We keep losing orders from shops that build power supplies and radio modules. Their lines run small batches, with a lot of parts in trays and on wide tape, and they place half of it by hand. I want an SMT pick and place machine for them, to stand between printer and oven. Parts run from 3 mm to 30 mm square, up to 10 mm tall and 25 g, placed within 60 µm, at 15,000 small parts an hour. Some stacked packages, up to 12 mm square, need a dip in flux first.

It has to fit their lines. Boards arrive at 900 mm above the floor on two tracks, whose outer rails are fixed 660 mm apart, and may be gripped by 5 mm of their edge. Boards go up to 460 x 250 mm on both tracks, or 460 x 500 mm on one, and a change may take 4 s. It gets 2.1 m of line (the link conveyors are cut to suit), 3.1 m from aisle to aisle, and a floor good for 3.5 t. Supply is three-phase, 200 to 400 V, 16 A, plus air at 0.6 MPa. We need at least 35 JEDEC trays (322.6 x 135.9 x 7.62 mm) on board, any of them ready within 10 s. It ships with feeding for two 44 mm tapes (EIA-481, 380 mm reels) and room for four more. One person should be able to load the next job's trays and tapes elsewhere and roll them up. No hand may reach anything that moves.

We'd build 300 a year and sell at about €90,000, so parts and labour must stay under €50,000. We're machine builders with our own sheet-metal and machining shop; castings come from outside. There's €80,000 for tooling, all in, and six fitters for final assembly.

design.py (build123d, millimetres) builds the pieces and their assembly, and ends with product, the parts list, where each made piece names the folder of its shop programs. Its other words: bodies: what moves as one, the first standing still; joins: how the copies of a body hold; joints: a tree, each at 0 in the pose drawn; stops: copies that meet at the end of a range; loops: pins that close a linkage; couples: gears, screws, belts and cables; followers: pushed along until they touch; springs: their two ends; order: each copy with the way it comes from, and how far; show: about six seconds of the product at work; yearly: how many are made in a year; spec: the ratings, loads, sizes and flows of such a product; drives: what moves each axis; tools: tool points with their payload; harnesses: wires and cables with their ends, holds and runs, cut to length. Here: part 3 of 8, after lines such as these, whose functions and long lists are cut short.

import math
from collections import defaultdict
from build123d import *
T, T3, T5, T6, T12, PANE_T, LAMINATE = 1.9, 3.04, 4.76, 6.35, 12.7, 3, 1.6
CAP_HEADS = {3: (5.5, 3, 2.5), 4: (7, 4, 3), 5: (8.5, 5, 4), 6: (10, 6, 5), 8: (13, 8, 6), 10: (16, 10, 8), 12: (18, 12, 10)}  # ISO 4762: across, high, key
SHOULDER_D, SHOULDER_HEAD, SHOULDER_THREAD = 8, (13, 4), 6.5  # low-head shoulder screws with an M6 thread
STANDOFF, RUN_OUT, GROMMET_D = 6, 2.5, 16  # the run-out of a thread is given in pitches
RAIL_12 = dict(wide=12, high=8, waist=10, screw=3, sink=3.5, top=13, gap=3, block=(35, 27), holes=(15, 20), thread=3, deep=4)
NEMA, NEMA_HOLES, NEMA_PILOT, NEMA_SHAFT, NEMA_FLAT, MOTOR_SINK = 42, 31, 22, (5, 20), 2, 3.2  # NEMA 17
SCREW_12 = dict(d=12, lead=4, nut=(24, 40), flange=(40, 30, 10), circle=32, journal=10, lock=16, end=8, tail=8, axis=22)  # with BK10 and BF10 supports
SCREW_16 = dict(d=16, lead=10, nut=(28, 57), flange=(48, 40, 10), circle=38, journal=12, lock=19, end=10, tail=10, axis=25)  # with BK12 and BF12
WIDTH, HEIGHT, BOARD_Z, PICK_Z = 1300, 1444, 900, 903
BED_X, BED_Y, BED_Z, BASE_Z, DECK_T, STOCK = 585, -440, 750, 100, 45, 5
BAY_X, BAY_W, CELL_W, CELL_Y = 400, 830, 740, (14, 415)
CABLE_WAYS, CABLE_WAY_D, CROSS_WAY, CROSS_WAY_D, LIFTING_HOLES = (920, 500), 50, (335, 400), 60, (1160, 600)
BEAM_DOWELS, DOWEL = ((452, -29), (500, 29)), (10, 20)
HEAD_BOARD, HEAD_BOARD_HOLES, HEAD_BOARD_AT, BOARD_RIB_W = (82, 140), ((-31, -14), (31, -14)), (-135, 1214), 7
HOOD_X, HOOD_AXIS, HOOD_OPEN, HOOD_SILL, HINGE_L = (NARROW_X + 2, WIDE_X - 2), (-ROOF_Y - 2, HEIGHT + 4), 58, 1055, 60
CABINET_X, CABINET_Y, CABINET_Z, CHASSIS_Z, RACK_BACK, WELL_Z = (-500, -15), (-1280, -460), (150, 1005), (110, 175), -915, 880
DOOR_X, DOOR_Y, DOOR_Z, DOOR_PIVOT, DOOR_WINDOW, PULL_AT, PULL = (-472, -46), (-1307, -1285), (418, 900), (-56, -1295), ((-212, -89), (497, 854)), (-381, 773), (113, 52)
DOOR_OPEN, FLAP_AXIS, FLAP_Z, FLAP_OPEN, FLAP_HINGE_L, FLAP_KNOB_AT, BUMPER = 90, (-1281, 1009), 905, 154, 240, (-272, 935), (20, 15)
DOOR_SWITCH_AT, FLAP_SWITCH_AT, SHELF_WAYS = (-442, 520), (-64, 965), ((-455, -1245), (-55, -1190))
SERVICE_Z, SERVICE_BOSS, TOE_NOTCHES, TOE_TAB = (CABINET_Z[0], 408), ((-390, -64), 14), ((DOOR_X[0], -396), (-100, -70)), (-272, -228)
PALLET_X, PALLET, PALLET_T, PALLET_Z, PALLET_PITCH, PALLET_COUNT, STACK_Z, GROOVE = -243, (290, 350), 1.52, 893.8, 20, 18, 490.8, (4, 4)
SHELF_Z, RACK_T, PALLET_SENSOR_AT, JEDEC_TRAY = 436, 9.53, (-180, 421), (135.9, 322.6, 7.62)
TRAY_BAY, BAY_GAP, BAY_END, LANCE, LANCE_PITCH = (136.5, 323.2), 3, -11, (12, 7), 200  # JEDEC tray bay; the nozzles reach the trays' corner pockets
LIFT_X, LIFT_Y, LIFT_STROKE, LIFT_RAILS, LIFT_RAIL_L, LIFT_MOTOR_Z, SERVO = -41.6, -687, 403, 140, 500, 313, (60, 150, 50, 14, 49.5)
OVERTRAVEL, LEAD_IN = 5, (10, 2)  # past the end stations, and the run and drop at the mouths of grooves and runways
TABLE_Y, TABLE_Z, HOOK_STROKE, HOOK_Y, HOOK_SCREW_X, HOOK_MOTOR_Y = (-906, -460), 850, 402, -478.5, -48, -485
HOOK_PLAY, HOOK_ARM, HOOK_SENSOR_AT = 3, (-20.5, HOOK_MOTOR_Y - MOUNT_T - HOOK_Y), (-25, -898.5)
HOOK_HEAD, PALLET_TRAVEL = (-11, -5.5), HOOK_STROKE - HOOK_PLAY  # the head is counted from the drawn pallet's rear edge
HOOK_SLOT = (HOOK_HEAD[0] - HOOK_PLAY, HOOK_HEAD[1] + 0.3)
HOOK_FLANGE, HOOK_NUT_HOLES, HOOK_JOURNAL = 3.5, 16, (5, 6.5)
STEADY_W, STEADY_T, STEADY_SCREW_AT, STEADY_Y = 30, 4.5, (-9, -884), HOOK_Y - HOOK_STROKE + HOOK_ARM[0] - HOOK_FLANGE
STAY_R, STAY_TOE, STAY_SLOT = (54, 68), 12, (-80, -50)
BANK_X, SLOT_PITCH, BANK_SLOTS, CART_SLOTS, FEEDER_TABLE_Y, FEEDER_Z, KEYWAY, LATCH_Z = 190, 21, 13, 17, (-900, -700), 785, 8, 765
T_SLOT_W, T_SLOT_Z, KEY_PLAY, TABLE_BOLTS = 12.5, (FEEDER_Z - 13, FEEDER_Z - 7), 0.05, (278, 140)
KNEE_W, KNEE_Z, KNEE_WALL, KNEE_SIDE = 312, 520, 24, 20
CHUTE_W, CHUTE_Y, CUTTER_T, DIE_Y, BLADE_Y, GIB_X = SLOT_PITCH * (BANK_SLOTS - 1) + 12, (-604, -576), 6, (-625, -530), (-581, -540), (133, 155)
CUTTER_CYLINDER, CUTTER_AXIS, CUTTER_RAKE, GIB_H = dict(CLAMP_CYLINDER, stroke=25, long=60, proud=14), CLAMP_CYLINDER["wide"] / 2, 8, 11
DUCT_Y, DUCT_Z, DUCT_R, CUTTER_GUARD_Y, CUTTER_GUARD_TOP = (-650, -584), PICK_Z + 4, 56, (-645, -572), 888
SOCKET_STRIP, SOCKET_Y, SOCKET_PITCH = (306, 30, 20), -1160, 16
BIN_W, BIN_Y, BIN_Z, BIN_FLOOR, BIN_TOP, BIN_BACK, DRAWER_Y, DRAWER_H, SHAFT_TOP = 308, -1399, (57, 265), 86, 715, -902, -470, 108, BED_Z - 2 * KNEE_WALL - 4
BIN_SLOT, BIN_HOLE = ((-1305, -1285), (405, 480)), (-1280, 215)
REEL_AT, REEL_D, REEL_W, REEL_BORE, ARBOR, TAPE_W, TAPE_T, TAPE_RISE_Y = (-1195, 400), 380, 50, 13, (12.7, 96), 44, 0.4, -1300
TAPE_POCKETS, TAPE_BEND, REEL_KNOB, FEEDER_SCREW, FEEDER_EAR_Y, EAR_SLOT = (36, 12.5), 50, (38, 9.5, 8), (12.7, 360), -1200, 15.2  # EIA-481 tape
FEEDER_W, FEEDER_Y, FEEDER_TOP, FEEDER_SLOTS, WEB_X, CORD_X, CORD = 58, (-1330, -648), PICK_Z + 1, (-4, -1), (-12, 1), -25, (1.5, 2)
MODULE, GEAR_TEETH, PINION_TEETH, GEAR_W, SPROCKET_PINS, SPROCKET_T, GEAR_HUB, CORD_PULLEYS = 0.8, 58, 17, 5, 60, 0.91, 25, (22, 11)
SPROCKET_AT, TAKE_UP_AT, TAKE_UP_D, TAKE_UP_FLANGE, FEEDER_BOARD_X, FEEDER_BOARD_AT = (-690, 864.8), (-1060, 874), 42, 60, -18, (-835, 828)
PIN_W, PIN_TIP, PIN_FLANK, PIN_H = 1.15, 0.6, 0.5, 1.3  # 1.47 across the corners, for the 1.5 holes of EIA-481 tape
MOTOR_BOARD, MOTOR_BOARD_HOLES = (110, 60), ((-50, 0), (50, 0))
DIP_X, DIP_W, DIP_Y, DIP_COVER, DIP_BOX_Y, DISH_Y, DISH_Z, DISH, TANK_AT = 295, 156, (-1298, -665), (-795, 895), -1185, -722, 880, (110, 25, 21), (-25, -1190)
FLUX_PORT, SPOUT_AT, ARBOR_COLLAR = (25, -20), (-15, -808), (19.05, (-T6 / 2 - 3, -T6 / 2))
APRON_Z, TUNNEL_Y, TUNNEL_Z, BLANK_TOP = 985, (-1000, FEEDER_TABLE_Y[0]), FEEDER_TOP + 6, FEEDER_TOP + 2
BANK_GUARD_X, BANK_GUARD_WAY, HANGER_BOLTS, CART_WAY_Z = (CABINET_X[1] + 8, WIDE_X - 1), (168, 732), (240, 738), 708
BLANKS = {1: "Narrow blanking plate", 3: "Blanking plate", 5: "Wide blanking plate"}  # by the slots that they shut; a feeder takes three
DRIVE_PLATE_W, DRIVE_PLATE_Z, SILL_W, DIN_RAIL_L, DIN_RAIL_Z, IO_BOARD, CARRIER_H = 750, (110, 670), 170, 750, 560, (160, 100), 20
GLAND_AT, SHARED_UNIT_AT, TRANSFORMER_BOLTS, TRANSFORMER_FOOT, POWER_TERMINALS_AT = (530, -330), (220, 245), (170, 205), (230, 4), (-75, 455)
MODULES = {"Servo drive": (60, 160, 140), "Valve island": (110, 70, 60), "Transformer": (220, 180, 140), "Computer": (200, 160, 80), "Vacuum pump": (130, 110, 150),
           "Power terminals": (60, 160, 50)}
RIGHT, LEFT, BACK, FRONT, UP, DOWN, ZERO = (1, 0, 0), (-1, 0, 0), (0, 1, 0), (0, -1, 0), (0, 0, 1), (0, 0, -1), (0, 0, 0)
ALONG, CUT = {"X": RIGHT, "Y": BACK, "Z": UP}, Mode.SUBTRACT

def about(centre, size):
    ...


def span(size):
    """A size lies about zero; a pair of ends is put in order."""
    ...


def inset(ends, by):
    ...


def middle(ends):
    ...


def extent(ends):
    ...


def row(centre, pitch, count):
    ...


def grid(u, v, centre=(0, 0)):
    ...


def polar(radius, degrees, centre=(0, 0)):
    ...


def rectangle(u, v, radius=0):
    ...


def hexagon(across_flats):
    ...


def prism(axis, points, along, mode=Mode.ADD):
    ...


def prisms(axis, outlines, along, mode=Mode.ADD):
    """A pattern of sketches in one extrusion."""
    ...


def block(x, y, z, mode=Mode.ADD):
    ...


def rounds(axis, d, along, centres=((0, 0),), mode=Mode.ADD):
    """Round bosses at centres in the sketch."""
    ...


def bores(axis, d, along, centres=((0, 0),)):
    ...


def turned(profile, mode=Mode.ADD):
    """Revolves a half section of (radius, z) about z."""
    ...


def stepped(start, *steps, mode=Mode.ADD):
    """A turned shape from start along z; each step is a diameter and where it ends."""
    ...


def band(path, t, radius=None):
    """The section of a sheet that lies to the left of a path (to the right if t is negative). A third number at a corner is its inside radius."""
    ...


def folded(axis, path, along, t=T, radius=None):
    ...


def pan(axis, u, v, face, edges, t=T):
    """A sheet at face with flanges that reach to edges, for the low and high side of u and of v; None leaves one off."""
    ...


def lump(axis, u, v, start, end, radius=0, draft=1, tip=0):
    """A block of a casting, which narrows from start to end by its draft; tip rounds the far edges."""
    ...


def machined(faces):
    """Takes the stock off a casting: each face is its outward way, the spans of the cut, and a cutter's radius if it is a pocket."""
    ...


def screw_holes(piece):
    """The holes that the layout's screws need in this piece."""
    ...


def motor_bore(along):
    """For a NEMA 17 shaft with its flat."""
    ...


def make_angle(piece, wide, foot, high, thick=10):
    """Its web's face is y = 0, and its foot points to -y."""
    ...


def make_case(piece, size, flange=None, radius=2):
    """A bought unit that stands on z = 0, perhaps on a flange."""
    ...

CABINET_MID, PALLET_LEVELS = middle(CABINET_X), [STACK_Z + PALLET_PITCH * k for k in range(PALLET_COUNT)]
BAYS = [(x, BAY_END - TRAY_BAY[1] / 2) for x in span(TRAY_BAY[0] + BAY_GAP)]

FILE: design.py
def make_shelf():
    with BuildPart() as shelf:
        pan("Z", inset(CABINET_X, T), (CABINET_Y[0] + 3 * T, RACK_BACK), SHELF_Z, (SHELF_Z - 25, SHELF_Z - 25, None, SHELF_Z - 25))
        bores("Z", 24, (SHELF_Z - T, SHELF_Z), SHELF_WAYS)
        screw_holes("Shelf")
    return shelf.part


def make_tie_saddle():
    with BuildPart() as saddle:
        prism("Z", rectangle(10, 16, 2), (0, 7))
        block(10, 8, (2, 5), CUT)
        rounds("Z", 4, (-T, 0))
    return saddle.part


def make_service_panel():
    """Its middle stands proud, with a small vent at the top and a tab below."""
    ((left, right), deep), flange = SERVICE_BOSS, CABINET_Y[0] - T
    with BuildPart() as panel:
        folded("Z", [(DOOR_X[0], flange), (left, flange), (left, flange - deep), (right, flange - deep), (right, flange), (DOOR_X[1], flange)], SERVICE_Z)
        block(TOE_TAB, (flange - deep, flange - deep + T), (SERVICE_Z[0] - 8, SERVICE_Z[0]))
        prisms("Y", [rectangle(x, (0, CHASSIS_Z[1] - 1)) for x in TOE_NOTCHES], (flange - deep, flange + T), CUT)
        bores("Y", 4, (flange - deep, flange), [(x, z) for x in row(right - 22, 7, 3) for z in row(SERVICE_Z[1] - 45, 7, 6)])
        screw_holes("Service panel")
    return panel.part


def make_door():
    with BuildPart() as door:
        pan("Y", DOOR_X, DOOR_Z, DOOR_Y[0], (DOOR_Y[1],) * 4)
        prisms("Y", [rectangle(*DOOR_WINDOW, 18), rectangle(*[about(at, size - 7.8) for at, size in zip(PULL_AT, PULL)], 2)], (DOOR_Y[0], DOOR_Y[0] + T), CUT)
        bores("Z", 4.7, DOOR_Z, [DOOR_PIVOT])
    return door.part


def make_door_pane():
    with BuildPart() as pane:
        prism("Y", rectangle(*[inset(ends, -12) for ends in DOOR_WINDOW], 10), (DOOR_Y[0] + T, DOOR_Y[0] + T + PANE_T))
    return pane.part


def make_door_pull():
    wide, high = PULL
    with BuildPart() as pull:
        prism("Z", rectangle(wide, high, 5), (0, 3))
        prism("Z", rectangle(wide - 8, high - 8, 2), (-18, 0))
        prisms("X", [[(side * (high / 2 - 4), -7), (side * (high / 2 - 3.4), -T - 0.05), (side * (high / 2 - 4), -T - 0.05)] for side in (1, -1)], 30)
        block(wide - 11, high - 11, (-16.5, 0), CUT)
        block(wide - 11, (5.5 - high / 2, 8), (0, 3), CUT)
    return pull.part


def make_door_pivot():
    """A tab on the housing."""
    root = CABINET_Y[0] - DOOR_PIVOT[1]
    with BuildPart() as pivot:
        block(20, (-12, root), (-T5, 0))
        block(56, (root - 5, root), (-T5, 0))
        screw_holes("Door pivot")
    return pivot.part


def make_door_stay():
    """An arc about the door's axis, which runs through a slot of the housing; its toe meets the sheet from inside."""
    (inner, outer), sheet = STAY_R, CABINET_Y[0] + T - DOOR_PIVOT[1]
    toe = rectangle(about(-inner, 2 * STAY_TOE), (sheet, sheet + STAY_TOE))
    with BuildPart() as stay:
        prism("Z", [(0, 0), *[polar(2 * outer, angle) for angle in (160 - DOOR_OPEN, 125, 186)]], (0, T5))
        bores("Z", 2 * inner, (0, T5))
        prism("Z", [polar(math.hypot(x, y), math.degrees(math.atan2(y, x)) - DOOR_OPEN) for x, y, _ in toe], (0, T5))
        rounds("Z", 2 * outer, (0, T5), mode=Mode.INTERSECT)
    return stay.part


def make_pivot_screw():
    with BuildPart() as screw:
        stepped(-T5 - 6, (4.5, -T5), (6, 0), (10, 4))
        prism("Z", hexagon(4), (1, 4), CUT)
    return screw.part


def make_refill_flap():
    with BuildPart() as flap:
        folded("X", [(CABINET_Y[0], CABINET_Z[1]), (DOOR_Y[0] - 2, CABINET_Z[1]), (DOOR_Y[0] - 2, FLAP_Z)], DOOR_X, PANE_T, 5)
        screw_holes("Refill flap")
    return flap.part


def make_nut_strip():
    """Takes the hinge's screws behind the plastic flap."""
    with BuildPart() as strip:
        prism("Z", rectangle(FLAP_HINGE_L, 14, 2), (-T5, 0))
        screw_holes("Nut strip")
    return strip.part


def make_flap_knob():
    with BuildPart() as knob:
        turned([(0, 0), (5, 0), (5, 8), (9, 10), (9, 16, 3), (0, 16)])
        screw_holes("Flap knob")
    return knob.part


def flared(long, floor, roof):
    """A pallet's way from the side, with a lead-in at each end."""
    run, drop = LEAD_IN
    half = [(long / 2 - run, floor, 5), (long / 2, floor - drop), (long / 2, roof + drop), (long / 2 - run, roof, 5)]
    return half + [(-y, *rest) for y, *rest in reversed(half)]


def make_rack_side():
    """The grooved face is x = 0; the top groove is the refill station."""
    long = RACK_BACK - CABINET_Y[0] - T
    with BuildPart() as side:
        block((0, RACK_T), long, (SHELF_Z, PALLET_Z + 10))
        prisms("X", [flared(long, z, z + GROOVE[1]) for z in PALLET_LEVELS + [PALLET_Z]], (0, GROOVE[0]), CUT)
        screw_holes("Rack side")
    return side.part


def pallet_lances():
    """Six round each bay, as the middle of the face that meets the tray, and the way that it looks in degrees."""
    lances = []
    for x, y in BAYS:
        for u, turn in zip(about(x, TRAY_BAY[0]), (0, 180)):
            lances += [(u, v + math.copysign(LANCE[0], x), turn) for v in about(y, LANCE_PITCH)]
        lances += [(x - math.copysign(3 * LANCE[0], x), v, turn) for v, turn in zip(about(y, TRAY_BAY[1]), (90, 270))]
    return lances


def make_pallet():
    """From its rear edge, where the hook's T slot is. The lances hold two trays."""
    wide, long = PALLET
    with BuildPart() as pallet:
        prism("Z", rectangle(wide, (5 - long, 0), 3), (0, PALLET_T))
        folded("X", [(-long, 10), (-long, 0), (10 - long, 0)], wide - 20, PALLET_T)
        prisms("Z", [rectangle(11, (-9, 0)), rectangle(27, HOOK_SLOT, 1)], (0, PALLET_T), CUT)
        with Locations(*[Pos(x, y, 0) * Rot(0, 0, turn) for x, y, turn in pallet_lances()]):
            Box(LANCE[1] - PALLET_T / 2, LANCE[0], PALLET_T, align=(Align.MIN, Align.CENTER, Align.MIN), mode=CUT)
            Box(PALLET_T, LANCE[0], LANCE[1] + PALLET_T / 2, align=(Align.MAX, Align.CENTER, Align.MIN))
    return pallet.part


def make_jedec_tray():
    wide, long, high = JEDEC_TRAY
    with BuildPart() as tray:
        block(wide, long - 7.6, (0, high))
        block(92, long, (2, 5))
        prisms("Z", [rectangle(about(x, 36), about(y, 36)) for x in row(0, 42, 3) for y in row(0, 43, 7)], (high - 3, high), CUT)
    return tray.part


def make_pallet_stop():
    with BuildPart() as bar:
        block(50, (-4, 0), (SHELF_Z, 880))
        block(40, (0, RACK_BACK - PALLET[1] - CABINET_Y[0]), (SHELF_Z + 25, 860))
    return bar.part


def make_lift_plate():
    with BuildPart() as plate:
        block((0, T12), 240, (CHASSIS_Z[0] + T5, WELL_Z + OVERTRAVEL))
        prism("X", rectangle(SERVO[0] + 8, (LIFT_MOTOR_Z - SERVO[1] - 30, LIFT_MOTOR_Z + 20), 3), (0, T12), CUT)
        screw_holes("Lift plate")
    return plate.part


def make_lift_motor_mount():
    """Its shoulders at -y bear on the lift plate."""
    with BuildPart() as mount:
        half = [(48, 32), (48, -SCREW_16["axis"]), (30.5, -SCREW_16["axis"], 3.3), (30.5, -32)]
        prism("Z", half + [(-x, *rest) for x, *rest in reversed(half)], (0, 10))
        bores("Z", SERVO[2] + 0.05, (0, 10))
        screw_holes("Lift motor mount")
    return mount.part


def make_lift_motor():
    wide, long, pilot, shaft, holes = SERVO
    with BuildPart() as motor:
        prism("Z", rectangle(wide, wide, 3), (-long, 0))
        prisms("Z", [rectangle(about(x, 12), about(y, 12)) for x, y in grid(holes, holes)], (-long, -7), CUT)
        rounds("Z", pilot, (0, 3))
        bores("Z", shaft + 0.06, (-30, 3))
        screw_holes("Lift motor")
    return motor.part


def make_rod(d, ends):
    with BuildPart() as rod:
        rounds("Z", d, ends)
    return rod.part


def make_lift_bracket():
    return make_angle("Lift bracket", 36, 220, 90, 20)


def make_lift_table():
    nut, level = (LIFT_X - SCREW_16["axis"], LIFT_Y), (TABLE_Z - T6, TABLE_Z)
    with BuildPart() as table:
        prism("Z", rectangle((PALLET_X - 160, LIFT_X - 17), TABLE_Y, 5), level)
        bores("Z", SCREW_16["nut"][0] + 0.6, level, [nut])
        block((nut[0], LIFT_X), about(LIFT_Y, SCREW_16["nut"][0] + 0.6), level, CUT)
        prism("Z", rectangle((PALLET_X - 125, PALLET_X - 50), inset(TABLE_Y, 40), 15), level, CUT)
        screw_holes("Lift table")
    return table.part


def make_runway():
    high = PALLET_Z - TABLE_Z
    with BuildPart() as runway:
        block((0, RACK_T), 370, (0, high + 5))
        prism("X", flared(370, high, high + 6), (0, GROOVE[0]), CUT)
        screw_holes("Runway")
    return runway.part


def make_hook_slide():
    with BuildPart() as slide:
        block((14, HOOK_SCREW_X - 13), (HOOK_ARM[0], 13), (TABLE_Z + RAIL_12["top"], PALLET_Z - 0.8))
        block((-14, HOOK_SCREW_X - 13), (HOOK_ARM[1], 13), (TABLE_Z, PALLET_Z), CUT)  # passes beside the motor's mount
        bores("Y", 10.5, HOOK_ARM, [(HOOK_SCREW_X, TABLE_Z + SCREW_12["axis"])])
        screw_holes("Hook slide")
    return slide.part


def make_hook():
    """Its head passes up and down through the T slots of the stored pallets, with 1.5 to spare all round."""
    tip, shoulder = (RACK_BACK + PALLET_TRAVEL - HOOK_Y + y for y in HOOK_HEAD)
    half = [(14, 13), (14, -21), (4, -28), (4, shoulder), (12, shoulder), (12, tip)]
    with BuildPart() as hook:
        prism("Z", half + [(-x, y) for x, y in reversed(half)], (0, T3))
        screw_holes("Hook")
    return hook.part


def make_hook_nut():
    with BuildPart() as nut:
        stepped(-HOOK_FLANGE, (22, 0), (10.2, 11))
        bores("Z", 8.1, (-HOOK_FLANGE, 11))
        screw_holes("Hook nut")
    return nut.part


def make_hook_screw():
    """From the motor's face; it ends in a journal."""
    (d, length), tip = HOOK_JOURNAL, HOOK_MOTOR_Y - STEADY_Y + STEADY_T
    with BuildPart() as screw:
        stepped(-17.9, (8, tip - length), (d, tip))
        chamfer(screw.edges().sort_by(Axis.Z)[-1], 0.5)
    return screw.part


def make_screw_steady():
    """Bears the lead screw's journal, and stops the nut, whose screws' heads go into the outer holes. Its lip lies against the table's edge."""
    face, toe, axis = STEADY_Y - STEADY_T, STEADY_SCREW_AT[1] + 6, SCREW_12["axis"]
    top, lip = axis + 7, -3
    with BuildPart() as steady:
        prism("X", [(face, lip), (TABLE_Y[0], lip), (TABLE_Y[0], 0), (toe, 0), (toe, STEADY_T), (STEADY_Y, STEADY_T), (STEADY_Y, top), (face, top)], STEADY_W)
        bores("Y", HOOK_JOURNAL[0] + 0.2, (face, STEADY_Y), [(0, axis)])
        bores("Y", CAP_HEADS[3][0] + 1.5, (face, STEADY_Y), [(x, axis) for x in span(HOOK_NUT_HOLES)])
        screw_holes("Screw steady")
    return steady.part


# ================================================================ Tape banks, feeders and dip unit

CUTTER_Z, PINION_AT = BED_Z + CUTTER_T, (SPROCKET_AT[0], SPROCKET_AT[1] - MODULE * (GEAR_TEETH + PINION_TEETH) / 2)
PACK_D, ARBOR_AT = 2 * (REEL_AT[0] - TAPE_RISE_Y), (REEL_AT[0], REEL_AT[1] + (REEL_BORE - ARBOR[0]) / 2)


def knee_casting():
    top, length = BED_Z + STOCK, (FEEDER_TABLE_Y[0] - STOCK, BED_Y + STOCK + 1)
    with BuildPart() as casting:
        add(lump("Z", KNEE_W, length, top, KNEE_Z, 6))
        add(lump("Z", KNEE_W - 2 * KNEE_SIDE, (length[0] - 40, BED_Y - KNEE_WALL - 2), KNEE_Z - 1, BED_Z - KNEE_WALL, 14, tip=8), mode=CUT)
        prism("X", [(length[0], BED_Z - 2 * KNEE_WALL), (BED_Y - 60, KNEE_Z), (length[0], KNEE_Z)], KNEE_W, CUT)
    return casting.part


def knee_faces():
    across = span(KNEE_W + 40)
    return [(UP, across, (-950, -400), (BED_Z, 800)), (BACK, across, (BED_Y, -400), (KNEE_Z - 20, 800)), (FRONT, across, (-950, FEEDER_TABLE_Y[0]), (SHAFT_TOP - 20, 800)),
            (UP, span(CHUTE_W), inset(CHUTE_Y, -2), (BED_Z - KNEE_WALL - 12, 800), 10)]


def make_knee():
    with BuildPart() as knee:
        add(knee_casting())
        machined(knee_faces())
        screw_holes("Knee")
    return knee.part


def make_slot_table(piece, slots):
    with BuildPart() as table:
        block(SLOT_PITCH * slots + 27, FEEDER_TABLE_Y, (BED_Z, FEEDER_Z))
        for wide, z in ((KEYWAY, (T_SLOT_Z[1], FEEDER_Z)), (T_SLOT_W, T_SLOT_Z)):
            prisms("Y", [rectangle(about(x, wide), z) for x in row(0, SLOT_PITCH, slots)], FEEDER_TABLE_Y, CUT)
        screw_holes(piece)
    return table.part


def cutter_slot():
    """Its cutting edge is raked, so that the blade meets one tape after another."""
    (left, right), (edge, back) = span(CHUTE_W), CHUTE_Y
    return [(left, edge, 3), (right, edge + CUTTER_RAKE, 3), (right, back, 3), (left, back, 3)]


def make_cutter_die():
    with BuildPart() as die:
        block(2 * GIB_X[1], DIE_Y, (BED_Z, CUTTER_Z))
        prism("Z", cutter_slot(), (BED_Z, CUTTER_Z), CUT)
        screw_holes("Cutter die")
    return die.part


def make_cutter_blade():
    edge, back = BLADE_Y
    with BuildPart() as blade:
        prism("X", [(edge, CUTTER_Z), (back, CUTTER_Z), (back, CUTTER_Z + CUTTER_T), (edge + 9, CUTTER_Z + CUTTER_T), (edge, CUTTER_Z + 0.3)], 2 * GIB_X[0] + 11.8)
        block(30, (back - 10, back), (CUTTER_Z, BED_Z + CUTTER_AXIS + 11))
        screw_holes("Cutter blade")
    return blade.part


def make_cutter_gib():
    with BuildPart() as gib:
        block(GIB_X, extent(DIE_Y), (0, GIB_H))
        block((GIB_X[0], GIB_X[0] + 6), extent(DIE_Y), (0, CUTTER_T + 0.1), CUT)
        screw_holes("Cutter gib")
    return gib.part


def make_duct(piece, wide, heel, foot):
    """Its roof takes the empty tape from the feeders' noses and turns it down."""
    with BuildPart() as duct:
        folded("X", [(DUCT_Y[0], DUCT_Z), (DUCT_Y[1], DUCT_Z, DUCT_R), (DUCT_Y[1], foot), (heel, foot)], wide)
        screw_holes(piece)
    return duct.part


def make_tape_duct():
    """Its foot covers the blade, and is notched for the blade's boss."""
    with BuildPart() as duct:
        add(make_duct("Tape duct", 2 * GIB_X[1], DIE_Y[1], CUTTER_Z + GIB_H))
        block(34, (CHUTE_Y[0], DIE_Y[1]), (CUTTER_Z, BED_Z + CUTTER_AXIS + 13), CUT)
    return duct.part


def make_dock_duct():
    return make_duct("Dock duct", SLOT_PITCH * (CART_SLOTS + 1), BED_Y + 2, BED_Z)


def make_cutter_guard():
    """With the duct it leaves a slot of 19, which lies over 120 from the blade."""
    with BuildPart() as guard:
        folded("Z", [(side * GIB_X[1], CUTTER_GUARD_Y[k]) for side, k in ((1, 1), (1, 0), (-1, 0), (-1, 1))], (BED_Z, CUTTER_GUARD_TOP))
    return guard.part


def make_socket_strip():
    _, deep, high = SOCKET_STRIP
    with BuildPart() as strip:
        add(make_case("Socket strip", SOCKET_STRIP))
        rounds("Y", 8, (0, deep / 2 + 3), [(x, high / 2) for x in row(0, SOCKET_PITCH, CART_SLOTS)])
    return strip.part


def make_bin_side(piece, side):
    wall = (side * BIN_W / 2, side * (BIN_W / 2 - T))
    rise = [(-1330, 330, 30), (-1330, BIN_TOP, 10)] if side > 0 else [(BIN_BACK - 40, BIN_Z[1], 20), (BIN_BACK - 40, BIN_TOP)]
    with BuildPart() as sheet:
        folded("Z", [(wall[0], BIN_BACK), (wall[0], BED_Y), (wall[0] - side * 32, BED_Y)], (BIN_Z[0], 205), side * T)
        prism("X", [(BIN_BACK, BIN_Z[0]), (BIN_Y, BIN_Z[0]), (BIN_Y, rise[0][1], 30 * (side > 0)), *rise, (BIN_BACK, BIN_TOP)], wall)
        prism("X", [(BIN_BACK, 205), (BIN_BACK, SHAFT_TOP), (BED_Y - 60, KNEE_Z - 4), (BED_Y - 16, KNEE_Z - 4), (BED_Y - 16, 205)], wall)  # side of the waste shaft
        bores("X", 9, wall, [BIN_HOLE])
        if side > 0:
            prism("X", rectangle(*BIN_SLOT, 8), wall, CUT)
        screw_holes(piece)
    return sheet.part


def before_table(t):
    return FEEDER_TABLE_Y[0] - t, FEEDER_TABLE_Y[0]


def make_bank_guard(piece):
    """Shuts the way past bank and bin, and hangs the bin on the knee. One kind is cut out for the dip unit; the other reaches over to the cart's side."""
    (left, right), sheet = [x - BANK_X for x in BANK_GUARD_X], before_table(T)
    with BuildPart() as guard:
        prism("Y", rectangle((left, right), (BIN_Z[0], TUNNEL_Z), 3), sheet)
        prisms("Y", [rectangle(BIN_W, (0, SHAFT_TOP)), rectangle(SLOT_PITCH * BANK_SLOTS + 1, (BED_Z, HOOD_SILL), 3)], sheet, CUT)
        bores("Y", 20, sheet, [BANK_GUARD_WAY])
        if piece == "Dip bank guard":
            prism("Y", rectangle(about(DIP_X - BANK_X, DIP_W + 4 * T), (FEEDER_Z - T, HOOD_SILL), 3), sheet, CUT)
        else:
            prisms("Y", [rectangle(about(left, 30), z, 3) for z in (inset((CHASSIS_Z[1], BED_Z), 10), (FEEDER_Z + 10, BLANK_TOP))], sheet)
        screw_holes(piece)
    return guard.part


def make_blanking_plate(slots):
    """Shuts empty slots, and takes a key to come off: it is screwed on where a feeder would be."""
    with BuildPart() as plate:
        prism("Y", rectangle(SLOT_PITCH * slots - 4, (BED_Z + 0.5, BLANK_TOP), 3), before_table(T5))
        screw_holes(BLANKS[slots])
    return plate.part


def slot_row(z):
    return [rectangle(about(x, 5), z, 2) for x in row(0, SLOT_PITCH, BANK_SLOTS)]


def make_bin_floor():
    with BuildPart() as floor:
        folded("X", [(BIN_Y, BIN_Z[0]), (BIN_Y, BIN_FLOOR), (DRAWER_Y, BIN_FLOOR), (DRAWER_Y, BIN_FLOOR + 16)], BIN_W - 2 * T, -T)
    return floor.part


def make_comb():
    top = BIN_Z[1]
    with BuildPart() as comb:
        folded("X", [(BIN_Y, BIN_FLOOR + DRAWER_H + 3), (BIN_Y, top), (BIN_Y + 34, top)], BIN_W - 2 * T, -T)
        prisms("Y", slot_row((top - 42, top - 18)), (BIN_Y, BIN_Y + T), CUT)
        prisms("Z", slot_row((BIN_Y + 12, BIN_Y + 40)), (top - T, top), CUT)
    return comb.part


def make_bin_back():
    brow = DIP_BOX_Y + 5
    with BuildPart() as back:
        folded("X", [(BIN_BACK, BIN_FLOOR + DRAWER_H + 3), (BIN_BACK, BIN_TOP), (brow, BIN_TOP), (brow, BIN_TOP - 75)], BIN_W - 2 * T)
        prisms("Y", slot_row((BIN_TOP - 62, BIN_TOP - 36)), (brow, brow + T), CUT)
        screw_holes("Bin back")
    return back.part


def make_reel_divider():
    with BuildPart() as divider:
        prism("X", [(BIN_BACK - T, REEL_AT[1] - 90), (BIN_BACK - T, REEL_AT[1] + 90), *[(REEL_AT[0] - 30, z, 20) for z in about(REEL_AT[1], -60)]], T6)
        bores("X", ARBOR[0] + 0.1, T6, [ARBOR_AT])
    return divider.part


def make_reel_arbor():
    with BuildPart() as arbor:
        rounds("Z", *ARBOR)
        chamfer(arbor.edges().filter_by(GeomType.CIRCLE), 1.5)
        rounds("Z", *ARBOR_COLLAR)
        screw_holes("Reel arbor")
    return arbor.part


def make_reel_knob():
    """Its neck carries the reel's outer flange, and its head keeps the reel on."""
    d, neck, head = REEL_KNOB
    with BuildPart() as knob:
        stepped(-12, (6, 0), (ARBOR[0], neck), (d, neck + head))
        chamfer(knob.edges().sort_by(Axis.Z)[-1], 1)
    return knob.part


def make_waste_drawer():
    with BuildPart() as drawer:
        pan("Z", BIN_W - 2 * T - 1, (BIN_Y, DRAWER_Y), BIN_FLOOR, (BIN_FLOOR + DRAWER_H,) * 4)
        prism("Y", rectangle(about(95, 16), about(BIN_FLOOR + 30, 30), 7), (BIN_Y, BIN_Y + T), CUT)
    return drawer.part


def make_reel():
    with BuildPart() as reel:
        stepped(-REEL_W / 2, (REEL_D, -TAPE_W / 2 - 0.5), (PACK_D, TAPE_W / 2 + 0.5), (REEL_D, REEL_W / 2))
        bores("Z", REEL_BORE, REEL_W)
    return reel.part


def tape_way():
    """Up into the feeder, under the take-up reel, along the track, and down the duct."""
    bends = (TAPE_RISE_Y, 830), (-1000, 830), (-920, PICK_Z), (middle(CHUTE_Y), PICK_Z)
    return [(TAPE_RISE_Y, REEL_AT[1]), *[(*bend, TAPE_BEND) for bend in bends], (middle(CHUTE_Y), CUTTER_Z + 10)]


def make_tape():
    with BuildPart() as tape:
        rounds("X", PACK_D + 2 * TAPE_T, TAPE_W, [REEL_AT])
        bores("X", PACK_D, TAPE_W, [REEL_AT])
        folded("X", tape_way(), TAPE_W, TAPE_T)
        block(about(1.75 - TAPE_W / 2, 1.5), about(SPROCKET_AT[0], 26), about(PICK_Z, 2), CUT)
    return tape.part

def make_feeder_body():
    """Tape, gears and take-up reel lie in pockets of the left side, motor and board in pockets of the right. The ear at the rear steadies the feeder's screw.

    The T key holds the nose down, with 400 N when a hand leans on the tail; the screw only draws the lug home.
    """
    (left, right), (rear, nose), latch, ear = span(FEEDER_W), FEEDER_Y, FEEDER_TABLE_Y[0], about(FEEDER_EAR_Y, 12)
    (wide, deep), reel = TAPE_POCKETS, TAKE_UP_AT[0] - TAKE_UP_FLANGE / 2 - 6
    toe, sole, lip, relief = FEEDER_TABLE_Y[1], T_SLOT_Z[0] + 0.5, T_SLOT_Z[1] - KEY_PLAY, (latch + 6, FEEDER_Z - 4)
    way = [(TAPE_RISE_Y, 770), *[(y, z, TAPE_BEND - deep) for y, z, _ in tape_way()[1:4]], (-890, PICK_Z)]
    channel = band(way, -deep)[:len(way) - 1:-1] + [(-850, FEEDER_TOP + 3), (-850, 915), (reel, 915), (reel, 844), (TAPE_RISE_Y - 14, 844, TAPE_BEND + 14), (TAPE_RISE_Y - 14, 770)]
    with BuildPart() as body:
        prism("X", [(rear, FEEDER_Z), (ear[0], FEEDER_Z, 6.5), (ear[0], LATCH_Z - 13), (ear[1], LATCH_Z - 13), (ear[1], FEEDER_Z, 6.5),
                    (latch - 12, FEEDER_Z, 6.5), (latch - 12, LATCH_Z - 9), (latch, LATCH_Z - 9), (latch, relief[1]), (relief[0] + 8, relief[1]), (relief[0] + 8, sole),
                    (toe - 4, sole), (toe + 12, FEEDER_Z, 10), (nose, FEEDER_Z), (nose, FEEDER_TOP), (rear, FEEDER_TOP, 8)], FEEDER_W)
        for side in (1, -1):
            block((side * (T_SLOT_W - 0.5) / 2, side * right), (latch, nose), (sole, FEEDER_Z), CUT)
            prism("X", [(latch, FEEDER_Z), (latch, lip), (toe - 8, lip), (toe + 16, sole), (nose, sole), (nose, FEEDER_Z)], (side * (KEYWAY / 2 - KEY_PLAY), side * right), CUT)
        bores("X", 16, FEEDER_W, [relief])  # frees the corner of key and lug
        block((left, EAR_SLOT / 2), ear, about(LATCH_Z, EAR_SLOT), CUT)
        prism("X", channel, (left, TAPE_W / 2 + 0.2), CUT)
        prism("X", rectangle((SPROCKET_AT[0] - 44, nose + 20), (PINION_AT[1] - 22, 930), 6.5), (left, WEB_X[0]), CUT)
        block((left, CORD_X + 2), (TAKE_UP_AT[0], SPROCKET_AT[0]), about(SPROCKET_AT[1], 36), CUT)
        prism("X", rectangle((-785, nose - 6), about(PINION_AT[1], 54), 6.5), (WEB_X[1], right), CUT)
        prism("X", [(latch - 50, 760), (latch - 24, 760), (latch - 24, FEEDER_Z + 9), (-765, FEEDER_Z + 9, 6.5), (-765, 862, 6.5), (latch - 50, 862, 30)], (FEEDER_BOARD_X, right), CUT)
        rounds("X", BOARD_RIB_W, (FEEDER_BOARD_X, FEEDER_BOARD_X + STANDOFF), [onward(FEEDER_BOARD_AT, at, 1) for at in MOTOR_BOARD_HOLES])
        bores("X", NEMA_PILOT + 0.1, WEB_X, [PINION_AT])
        for width, floor in ((TAPE_W + 0.4, PICK_Z), (wide, PICK_Z - deep)):  # tape track 44, and room for the pockets
            block(width, (-940, nose), (floor, FEEDER_TOP), CUT)
        screw_holes("Feeder body")
    return body.part


def make_feeder_screw():
    """Turned by hand at the feeder's rear end."""
    with BuildPart() as screw:
        rounds("Z", 6, (-22, 0))
        prism("Z", hexagon(FEEDER_SCREW[0]), (0, FEEDER_SCREW[1]))
    return screw.part


def make_feeder_cover():
    with BuildPart() as cover:
        prism("X", rectangle(FEEDER_Y, (FEEDER_Z + 1, FEEDER_TOP), 8), (-FEEDER_W / 2 - T, -FEEDER_W / 2))
        bores("X", SHOULDER_HEAD[0] + 0.3, 2 * FEEDER_W, [TAKE_UP_AT])
        screw_holes("Feeder cover")
    return cover.part


def make_tape_window():
    """Keeps the tape on the pins; the cover tape is peeled back over the opening's edge."""
    with BuildPart() as window:
        prism("Z", rectangle(FEEDER_W, (-800, FEEDER_Y[1] - 4), 3), (0, 1.21))
        prisms("Z", [rectangle(TAPE_W - 5, (-760, -715), 2), rectangle(about(1.75 - TAPE_W / 2, 2), about(SPROCKET_AT[0], 22), 0.9)], (0, 1.21), CUT)
        screw_holes("Tape window")
    return window.part


def gear_teeth(teeth, along, turn=0):
    """Involute teeth of 20 degrees, with 0.05 of backlash."""
    pitch, pressure = MODULE * teeth / 2, math.radians(20)
    base, root, tip = pitch * math.cos(pressure), pitch - 1.25 * MODULE, pitch + MODULE

    def flank(centre, side):
        radii = (root, (max(base, root) + tip) / 2, tip) if root > base else (root, base, (base + tip) / 2, tip)
        rolls = [math.acos(min(base / r, 1)) for r in radii]
        half = (math.pi * MODULE / 2 - 0.05) / (2 * pitch) + math.tan(pressure) - pressure
        return [polar(r, centre + side * math.degrees(half - math.tan(roll) + roll)) for r, roll in zip(radii, rolls)]

    edges = []
    for centre in (turn + 360 * k / teeth for k in range(teeth)):
        up, down = flank(centre, -1), flank(centre, 1)
        edges += [Edge.make_three_point_arc(*side[-3:]) for side in (up, down)] + [Edge.make_line(*side[:2]) for side in (up, down) if len(side) > 3]
        edges += [Edge.make_line(up[-1], down[-1]), Edge.make_line(down[0], flank(centre + 360 / teeth, -1)[0])]
    extrude(Pos(0, 0, along[0]) * Face(Wire(edges)), extent(along), dir=UP)


def make_feeder_pinion():
    with BuildPart() as pinion:
        gear_teeth(PINION_TEETH, (0, GEAR_W))
        motor_bore((0, GEAR_W))
    return pinion.part


def make_feeder_gear():
    """Its hub carries the sprocket and drives the take-up reel's slipping belt."""
    groove = about(WEB_X[0] - CORD_X, 2.4)
    with BuildPart() as gear:
        gear_teeth(GEAR_TEETH, (0.1, GEAR_W))
        stepped(GEAR_W, (32, WEB_X[0] + TAPE_W / 2 - 1.75 - SPROCKET_T / 2), (GEAR_HUB - 0.05, groove[0]), (CORD_PULLEYS[0], groove[1]), (GEAR_HUB - 0.5, 15.5))
        stepped(0, (SHOULDER_D + 0.03, 9.9), (14, 15.5), mode=CUT)
    return gear.part


def sprocket_rim():
    root = PICK_Z - SPROCKET_AT[1] - 0.1
    flank = [(root, PIN_W / 2, 0.15), (root + PIN_FLANK, PIN_W / 2, 0), (root + PIN_H, PIN_TIP / 2, 0)]
    pin = [(u, -v, radius) for u, v, radius in flank] + flank[::-1]
    return [(*polar(v, turn + 90, polar(u, turn)), radius) for turn in range(0, 360, 360 // SPROCKET_PINS) for u, v, radius in pin]


def make_sprocket():
    with BuildPart() as sprocket:
        prism("Z", sprocket_rim(), (0, SPROCKET_T))
        bores("Z", GEAR_HUB, (0, SPROCKET_T))
    return sprocket.part


def make_cover_tape_reel():
    """Holds 24 m of cover tape, more than a reel brings; that is pulled off through the open top, against the slipping belt."""
    groove = about(TAPE_W / 2 + 0.2 - CORD_X, 2.4)
    with BuildPart() as reel:
        stepped(0.1, (TAKE_UP_FLANGE, 3), (TAKE_UP_D, 41.5), (TAKE_UP_FLANGE, groove[0]), (CORD_PULLEYS[1], groove[1]), (15, 49.9))
        bores("Z", SHOULDER_D + 0.1, (0, 50))
    return reel.part


def make_dip_base():
    with BuildPart() as base:
        block(DIP_W, DIP_Y, (FEEDER_Z, FEEDER_Z + T12))
        prism("Z", rectangle(40, about(DIP_BOX_Y - 16, 18), 8), (FEEDER_Z, FEEDER_Z + T12), CUT)
        screw_holes("Dip base")
    return base.part


def make_dip_pan(piece, back, face, rim):
    with BuildPart() as cover:
        pan("Z", DIP_W + 2 * T, (DIP_Y[0] - T, back), face, (rim, rim, rim, FEEDER_Z + (T12 + 14 if face > rim else -12)))
        screw_holes(piece)
    return cover.part


def make_dip_cover():
    with BuildPart() as cover:
        add(make_dip_pan("Dip cover", *DIP_COVER, FEEDER_Z))
        block(2 * DIP_W, (DIP_Y[0] - T, DIP_BOX_Y), (FEEDER_Z, FEEDER_Z + T12 + 0.5), CUT)
    return cover.part


def make_dip_motor_stand():
    floor = FEEDER_Z + T12
    with BuildPart() as stand:
        folded("Y", [(56, floor), (28, floor), (28, DISH_Z - 2 - T3), (-24, DISH_Z - 2 - T3)], (DISH_Y - 68, DISH_Y + 26), -T3)
        bores("Z", NEMA_PILOT + 0.3, (DISH_Z - 10, DISH_Z), [(0, DISH_Y)])
        screw_holes("Dip motor stand")
    return stand.part


def make_flux_dish():
    d, high, floor = DISH
    with BuildPart() as dish:
        stepped(0, (20, floor - 3), (d, high))
        bores("Z", d - 4, (floor, high))
        bores("Z", NEMA_SHAFT[0] + 0.02, (0, 16))
        screw_holes("Flux dish")
    return dish.part


def make_scraper():
    """Leaves a film of 0.2 in the dish."""
    _, high, floor = DISH
    with BuildPart() as scraper:
        prism("X", [(-68, -50), (-52, -50), (-52, high + 2, 2), (-40, high + 2, 2), (-40, floor + 0.2), (0, floor + 0.2), (0, high + 14, 4), (-68, high + 14, 8)], (0, T))
        screw_holes("Scraper")
    return scraper.part


def make_flux_tank():
    with BuildPart() as tank:
        turned([(0, -14), (11, -14), (11, 0), (22, 0), (22, 35), (62, 45, 6), (62, 70, 6), (0, 70)])
        rounds("Z", 10, (70, 85), [FLUX_PORT])
        rounds("Y", 40, about(FLUX_PORT[1], 24), [(FLUX_PORT[0], 100)])
    return tank.part


def make_flux_spout():
    with BuildPart() as spout:
        stepped(-8, (6, 0), (10, 18))
        rounds("Y", 4, (0, 48), [(0, 14)])
        bores("Z", 2.5, (-8, 16))
        bores("Y", 2, (0, 48), [(0, 14)])
    return spout.part


# ================================================================ Electric bays


def make_drive_plate():
    low, top = DRIVE_PLATE_Z
    with BuildPart() as plate:
        folded("Y", [(BAY_X, top), (BAY_X, low), (BAY_X + SILL_W, low)], DRIVE_PLATE_W, T3)
        bores("X", CROSS_WAY_D, (BAY_X, BAY_X + T3), [(side * CROSS_WAY[0], CROSS_WAY[1]) for side in (1, -1)])
        screw_holes("Drive plate")
    return plate.part


def make_din_rail():
    with BuildPart() as rail:
        folded("X", [(-17.5, 6.5), (-13.5, 6.5), (-13.5, 0), (13.5, 0), (13.5, 6.5), (17.5, 6.5)], DIN_RAIL_L, 1, 0.5)
        screw_holes("DIN rail")
    return rail.part


def make_din_unit(wide, high, deep):
    """Its foot grips the flanges of a 35 mm top-hat rail."""
    with BuildPart() as unit:
        block(wide, high, (4.5, deep))
        block(wide, 32, (4.5, 6.5), CUT)
        block(wide, 35, (6.5, 7.5), CUT)
    return unit.part


def make_board_carrier():
    long, wide = IO_BOARD
    with BuildPart() as carrier:
        add(make_din_unit(long, wide + 6, CARRIER_H + LAMINATE + 1))
        block(long, wide - 2, (CARRIER_H - 6, CARRIER_H + 5), CUT)
        block(long, wide, (CARRIER_H, CARRIER_H + LAMINATE), CUT)
    return carrier.part


def make_transformer():
    size = MODULES["Transformer"]
    return make_case("Transformer", size, (size[0], *TRANSFORMER_FOOT))


def make_module(piece):
    wide, high, _ = MODULES[piece]
    return make_case(piece, MODULES[piece], (wide, high + 30, 3))


# ================================================================ List of pieces

WHITE, CHARCOAL, GREEN_BLACK, BLACK, GREY = "#f5f3ee paint", "#2c2e36 paint", "#263428 paint", "#0e0e10 paint", "#8c8f8e paint"
SHEET, PLATE, GALVANISED, STAINLESS, IRON = "steel DC01", "mild steel S235", "galvanised steel DX51D", "stainless steel 304", "cast iron GJL-300"
ALLOY, SOFT_ALLOY, ACETAL, FREE_CUTTING = "aluminium 6061-T6", "aluminium 5052-H32", "acetal (POM)", "free-cutting steel 11SMnPb30"
PIECES = {}


def made(material, finish, *names):
    PIECES.update({name: {"folder": name.lower().replace(" ", "_"), "material": material, "finish": finish} for name in names})


def bought(description, material, finish, parts, **more):
    """parts gives the grams of each piece of the unit."""
    PIECES.update({name: {"bought": description, "material": material, "finish": finish, "grams": grams, **more} for name, grams in parts.items()})


bought("hexagon standoff M3 x 6, male and female", "brass", "nickel", {"Standoff": 1})
bought("earth screw M4 x 8 with captive toothed lock washer", "steel", "zinc steel", {"Earth screw": 1.5})
bought("flanged earth weld stud M4 x 8 with toothed lock washer and nut", "stainless steel", "stainless steel", {"Earth stud": 3})
bought("ring nut M22 x 1", "zinc", "zinc steel", {"Ring nut": 6})
bought("grommet 16 for plate 5", "rubber NBR", "black rubber", {"Plate grommet": 2})
bought("grommet 16 for sheet 2", "rubber NBR", "black rubber", {"Sheet grommet": 1})
PIECES["Dowel"] = {"bought": f"ISO2338 {DOWEL[0]}x{DOWEL[1]}"}

made(IRON, CHARCOAL, "Base", "Side frame")
made(PLATE, BLACK, "Dock guide")
made(ALLOY, "black anodised aluminium", "Guide strip")
made("steel C45", "steel", "Dock pin")
bought("levelling foot M24 with lock nut, pad 160, 20 kN", "steel", BLACK, {"Foot": 3600})
bought("compact air cylinder 20 x 25 with a tapered locking rod", "aluminium", "#1c1c1e paint", {"Lock cylinder": 190, "Lock rod": 50})
bought("floating blind-mating dock connector, 4 power and 12 signal poles, 250 V 16 A, socket", "PBT", "black plastic", {"Dock socket": 110})
bought("floating blind-mating dock connector, 4 power and 12 signal poles, 250 V 16 A, plug", "PBT", "black plastic", {"Dock plug": 130})

made(ALLOY, "aluminium", "Drive saddle", "Idle saddle", "End stop", "Head stop", "Head plate", "Bearing block", "Motor block", "Vacuum manifold", "Turn pulley")
made("aluminium 6063-T6", "black anodised aluminium", "Beam")
made(SHEET, CHARCOAL, "Chain tray", "Beam arm", "Chain arm")
made(SOFT_ALLOY, "#4a4d57 paint", "Head cover")
made(ALLOY, "aluminium", "Sleeve")
made(ACETAL, "white plastic", "Belt guide")
made("stainless steel 440C", "blackened steel", "Nozzle", "Wide nozzle")
made("TPU", "black rubber", "Nozzle retainer")
made("stainless steel 303", "stainless steel", "Nozzle holder")
made("spring steel", "steel", "Return spring")
made("rubber NBR", "black rubber", "Rod seal")
made("FR4", "green plastic", "Head board")
bought("profile rail 25 with sealed carriages, 1700 long, 26.5 kN", "bearing steel", "ground steel", {"Y rail": 5460, "Y carriage": 510})
bought("profile rail 15 with sealed carriages, 880 long, 11.4 kN", "bearing steel", "ground steel", {"X rail": 1280, "X carriage": 180})
bought("linear motor 420 N, peak 900 N, 200 V 4.5 A, coil 244 x 77, track 1440 on back iron 9.5", "steel", "blackened steel", {"Y track": 10900, "Y coil": 2600})
bought("linear motor 210 N, peak 450 N, 200 V 2.3 A, coil 146 x 77, track 816 on back iron 9.5", "steel", "blackened steel", {"X track": 6200, "X coil": 1500})
bought("self-adhesive absolute tape scale, 1260 long", "steel", "brass", {"Y scale": 30})
bought("self-adhesive absolute tape scale, 732 long", "steel", "brass", {"X scale": 18})
bought("absolute optical linear encoder read head, BiSS, side reading, 5 V, 0.5 um", "aluminium", "black plastic", {"Y read head": 60})
bought("absolute optical linear encoder read head on a mounting foot, BiSS, 5 V, 0.5 um", "aluminium", "black plastic", {"X read head": 45})
bought("hydraulic shock absorber M25 x 1.5, stroke 25, 136 J", "steel", "blackened steel", {"Buffer": 300})
bought("hydraulic shock absorber M20 x 1.5, stroke 12, 41 J", "steel", "blackened steel", {"Head buffer": 130})
bought("drag chain 25 x 57 inside, R 75, travel 1200", "PA6-GF30", "black plastic", {"Y chain": 950})
bought("drag chain 18 x 37 inside, R 48, travel 672", "PA6-GF30", "black plastic", {"X chain": 210})
bought("rotary ball spline 6, preloaded, in a two-row bearing 19 x 34, hollow shaft 103 long with M4 ends", "bearing steel", "steel",
       {"Cartridge outer ring": 24, "Cartridge inner ring": 40, "Nozzle shaft": 21})
bought("four-axis tubular linear motor 24 x 80 at 26 pitch, with hollow rods and Hall sensors, 24 V, 12 N, peak 36 N", "stainless steel", "steel", {"Nozzle motor": 540, "Nozzle motor rod": 80})
bought("stepper motor NEMA 17 x 38 with encoder, 0.7 A, 0.2 N m", "steel", "blackened steel", {"Turn motor": 235, "Turn motor shaft": 6})
bought("toothed belt 2GT, 302 long, 6 wide", "rubber CR", "black rubber", {"Turn belt": 3})
bought("bank of 8 vacuum and blow-off solenoid valves with filters, base gasket and 8 vacuum sensors on CAN bus, 24 V 1 W", "aluminium", "#b9bcc2 plastic", {"Valve bank": 290})
bought("board camera 29 x 29 with lens and ring light, power over coax, 12 V 3 W", "aluminium", "black plastic", {"Head camera": 90})

made(ALLOY, "aluminium", "Fixed rail", "Moving rail", "Rail post", "Rail leg", "Nut leg", "Motor mount", "Motor pulley", "Nozzle keeper")
made("stainless steel 303", "stainless steel", "Sliding pulley")
made(ACETAL, "white plastic", "Idler pulley", "Shaft bracket")
made(FREE_CUTTING, "steel", "Belt shaft")
made(STAINLESS, "stainless steel", "Clamp bar", "Reject bin", "Nozzle changer")
made(PLATE, "nickel", "Clamp table")
made("steel C45", "ground steel", "Table post")
bought("profile rail 15 with sealed carriages, 740 long, 11.4 kN", "bearing steel", "ground steel", {"Width rail": 1070, "Width carriage": 180})
bought("ball screw 12 x 4, thread 600 long, with nut, lock nut and supports BK10 and BF10", "bearing steel", "steel",
       {"Width screw": 580, "Width nut": 150, "Width fixed support": 390, "Width free support": 290})
bought("stepper motor NEMA 17 x 48, 24 V 1.2 A, 0.5 N m", "steel", "blackened steel", {"Stepper": 370, "Stepper shaft": 6})
bought("stepper motor NEMA 17 x 25, 24 V 0.7 A, 0.17 N m", "steel", "blackened steel", {"Flat stepper": 175, "Flat stepper shaft": 6})
bought("clamping beam coupling 25 x 28, bores 5 and 8", "aluminium", "aluminium", {"Width coupling": 14})
bought("ball bearing 6801, 12 x 21 x 5", "bearing steel", "steel", {"Thin outer ring": 3, "Thin inner ring": 3})
bought("antistatic endless flat belt 3 x 1 on polyester fabric, 3700 long, 12 N at its 0.8 % of stretch", "polyurethane rubber", "#d8b02a plastic", {"Edge belt": 13})
bought("double-acting compact air cylinder 32 x 35", "aluminium", "aluminium", {"Clamp cylinder": 230, "Clamp rod": 110})
bought("self-lubricating bronze guide bush 20 x 28 x 80", "bronze", "bronze", {"Table bush": 195})
bought("board support pin on a pot magnet", "steel and NdFeB magnet", "steel", {"Support pin": 30})
bought("miniature reflex light barrier, 24 V 20 mA", "PBT", "black plastic", {"Board sensor": 5})
bought("inductive proximity switch M8 x 1, 34 long, range 4, 24 V 10 mA", "brass", "nickel", {"Home sensor": 12})
bought("part camera with telecentric lens and LED funnel, power over coax, 24 V 13 W", "aluminium", "black anodised aluminium", {"Part camera": 900})

made(SHEET, WHITE, "Air post", "Narrow post", "Wide post", "Narrow cap", "Wide cap", "Switch cap", "Narrow wall", "Wide wall", "Cheek", "Post tie", "Roof", "Fan cover",
     "Extension tray", "Extension cheek", "Extension lid", "Console", "Monitor stand")
made(SHEET, GREEN_BLACK, "Side panel")
made(SHEET, "#d5d6d2 paint", "Port cover")
made(SHEET, CHARCOAL, "Feeder guard", "Wide feeder guard", "Hood skin", "Hinge bar", "Hood rib")
made(FREE_CUTTING, "zinc steel", "Panel post", "Wall post")
made("PC", "smoked clear", "Hood pane")
made("ABS", "#f5f3ee plastic", "Monitor housing")
bought("knob screw M6 x 12, 40 across", "PA6", "black plastic", {"Panel knob": 18})
bought("fan 120 x 25, 24 V 5 W", "PBT", "black plastic", {"Fan": 160})
bought("high bow handle, 120 centres, M5", "PA6-GF30", "#55565a plastic", {"Lid handle": 90})
bought("LED signal lamp 60, red, amber and green, on a folding foot, 24 V 4 W", "PC", "#e8e8e4 plastic", {"Signal lamp": 450})
bought("hinge 60 x 38", "stainless steel", "stainless steel", {"Hood fixed leaf": 40, "Hood moving leaf": 30})
bought("bow handle, 154 centres, M5", "PA6-GF30", "black plastic", {"Hood handle": 55})
bought("quarter-turn cam lock with detents and long shaft, M22", "zinc", "chrome", {"Hood lock": 50, "Hood cam": 60})
bought("gas spring 6/15 with eyes, stroke 150, 365 long, 120 N", "steel", "black paint", {"Gas spring tube": 90, "Gas spring rod": 45})
bought("coded magnetic safety switch, two channels, 24 V", "PBT", "#c0281e plastic", {"Interlock": 30})
bought("coded magnet for a safety switch", "PBT", "#c0281e plastic", {"Interlock magnet": 20})
bought("white snap-in push button 22 with two contacts, 24 V", "PA6", "#d5d6d2 plastic", {"White button": 30})
bought("snap-in push button 22 with contact block, 24 V", "PA6", "black plastic", {"Black button": 30})
bought("emergency stop button 22, two breaking contacts, 24 V", "PA6", "#e0303a plastic", {"Stop button": 60})
bought("main switch, three poles, 25 A 690 V, central mount 22", "PA6", "black plastic", {"Isolator": 70, "Isolator block": 150})
bought("panel pressure gauge 50, 1 MPa, with ring nut", "steel", "chrome", {"Gauge": 90, "Gauge nut": 12})
bought("digital pressure switch 1 MPa, 24 V, snap-in panel mount", "PBT", "black plastic", {"Pressure switch": 45})
bought("air service unit with filter, three regulators and dock valve, 0.5 MPa, 24 V 1 W", "aluminium", "aluminium", {"Air unit": 800})
bought("touch panel 9 inch, open frame, 24 V 10 W", "glass", "black plastic", {"Touch panel": 900})

made(PLATE, "#44464c paint", "Chassis", "Dock lug", "Lift plate")
made(SHEET, WHITE, "Cart wall", "Cart wing", "Cart frame", "Reel trough", "Cabinet housing", "Cabinet side", "Cabinet top", "Shelf", "Service panel", "Door")
made(PLATE, WHITE, "Door pivot", "Door stay")
made(PLATE, "zinc steel", "Nut strip")
made(STAINLESS, "chrome", "Push handle")
made(STAINLESS, "stainless steel", "Hook")
made(ACETAL, "white plastic", "Screw steady")
made("PC", "clear", "Door pane")
made("PC", "smoked clear", "Refill flap")
made(SHEET, "#3a3d3c paint", "Pallet")
made(ALLOY, "aluminium", "Rack side", "Lift motor mount", "Lift bracket", "Lift table", "Runway", "Hook slide")
bought("twin-wheel swivel castor 75 with levelling stem M10 x 30 and lock nut, 80 kg", "PA6", "#55565a plastic", {"Castor": 260})
bought("snap-in recessed pull 113 x 52", "ABS", "#3c3e46 plastic", {"Door pull": 25})
bought("pot magnet 20 with stud M4, 40 N, as a door catch", "steel", "nickel", {"Door catch": 45})
bought("pot magnet 13 with stud M4, 12 N", "steel", "nickel", {"Pallet catch": 13})
bought("miniature laser light barrier, diffuse, range 500, 24 V 20 mA", "PBT", "black plastic", {"Pallet sensor": 5})
bought("stop bar with a magnet strip, 50 x 444", "steel and ferrite magnet", "#a9c4b8 paint", {"Pallet stop": 500})
bought("torque hinge 240 x 38, 0.4 N m", "stainless steel", "stainless steel", {"Flap fixed leaf": 130, "Flap moving leaf": 110})
bought("spacer 6.6 x 14 x 12", "aluminium", "aluminium", {"Plate spacer": 4})
bought("pivot screw M6 with a plain pin of 4.5", "stainless steel", "stainless steel", {"Pivot screw": 4})
bought("self-adhesive rubber bumper 20 x 15", "rubber NBR", "black rubber", {"Bumper": 6})
bought("knob 18, M4", "PA6", "black plastic", {"Flap knob": 4})
bought("JEDEC tray 322.6 x 135.9 x 7.62", "PPE", "black plastic", {"JEDEC tray": 140}, prop=True)
bought("profile rail 15 with sealed carriage, 500 long, 11.4 kN", "bearing steel", "ground steel", {"Lift rail": 725, "Lift carriage": 180})
bought("miniature profile rail 12 with carriage, 446 long", "stainless steel", "ground steel", {"Hook rail": 290, "Hook carriage": 35})
bought("ball screw 16 x 10, thread 470 long, with nut, lock nut and supports BK12 and BF12", "bearing steel", "steel",
       {"Lift screw": 790, "Lift nut": 240, "Lift fixed support": 410, "Lift free support": 300})
bought("servo motor 60 with brake and encoder, 200 V 400 W, 1.27 N m", "aluminium", "black paint", {"Lift motor": 1630, "Lift motor shaft": 72})
bought("clamping disc coupling 32 x 28, bores 14 and 10", "aluminium", "aluminium", {"Lift coupling": 55})
bought("stepper motor NEMA 17 x 25 with lead screw Tr8 x 8, end journal 5 and nut, 24 V 1 A", "steel", "steel", {"Hook motor": 170, "Hook motor shaft": 160, "Hook nut": 12})
bought("cable tie saddle with stud M4", "PA6", "white plastic", {"Tie saddle": 1})

made(IRON, CHARCOAL, "Knee")
made(ALLOY, "aluminium", "Feeder table", "Cart table", "Feeder body", "Reel knob", "Dip base")
made(FREE_CUTTING, "zinc steel", "Feeder screw")
made("tool steel D2", "ground steel", "Cutter blade")
made("steel C45", "ground steel", "Cutter die")
made("bronze CuSn12", "bronze", "Cutter gib", "Feeder gear")
made(SHEET, BLACK, "Tape duct", "Dock duct", "Cutter guard", "Bin left side", "Bin right side", "Bin floor", "Bin back", "Comb", "Waste drawer", "Dip cover", "Dip motor stand")
made(SHEET, BLACK, "Bank guard", "Dip bank guard")
made(SHEET, CHARCOAL, *BLANKS.values())
made(PLATE, BLACK, "Reel divider")
made(PLATE, "steel", "Reel arbor")
made(SHEET, GREY, "Dip driver box")
made(SOFT_ALLOY, "#b9bec0 paint", "Feeder cover")
made(STAINLESS, "stainless steel", "Tape window", "Sprocket", "Scraper")
made("stainless steel 303", "stainless steel", "Flux dish")
made("steel C45", "blackened steel", "Feeder pinion")
made(ACETAL, "black plastic", "Cover tape reel")
made("FR4", "green plastic", "Motor board")
bought("single-acting compact air cylinder 32 x 25 with spring return and cross holes", "aluminium", "aluminium", {"Cutter cylinder": 250, "Cutter rod": 110})
bought("bus distributor with 17 sockets M8, five poles, 24 V 4 A, with terminating resistor", "PBT", "black plastic", {"Socket strip": 260})
bought("reel 380 of 44 mm carrier tape", "cardboard", "#a9814a paint", {"Reel": 900}, prop=True)
bought("carrier tape 44", "PS", "#c5d2e6 plastic", {"Tape": 20}, prop=True, flexible=True)
bought("elastic belt 2 x 1.5, 760 long", "polyurethane rubber", "black rubber", {"Take up belt": 3})
bought("flux pressure tank 0.2 l with regulator, gauge and a normally closed solenoid dosing valve, 24 V 2 W", "aluminium", "#22262c paint", {"Flux tank": 450})
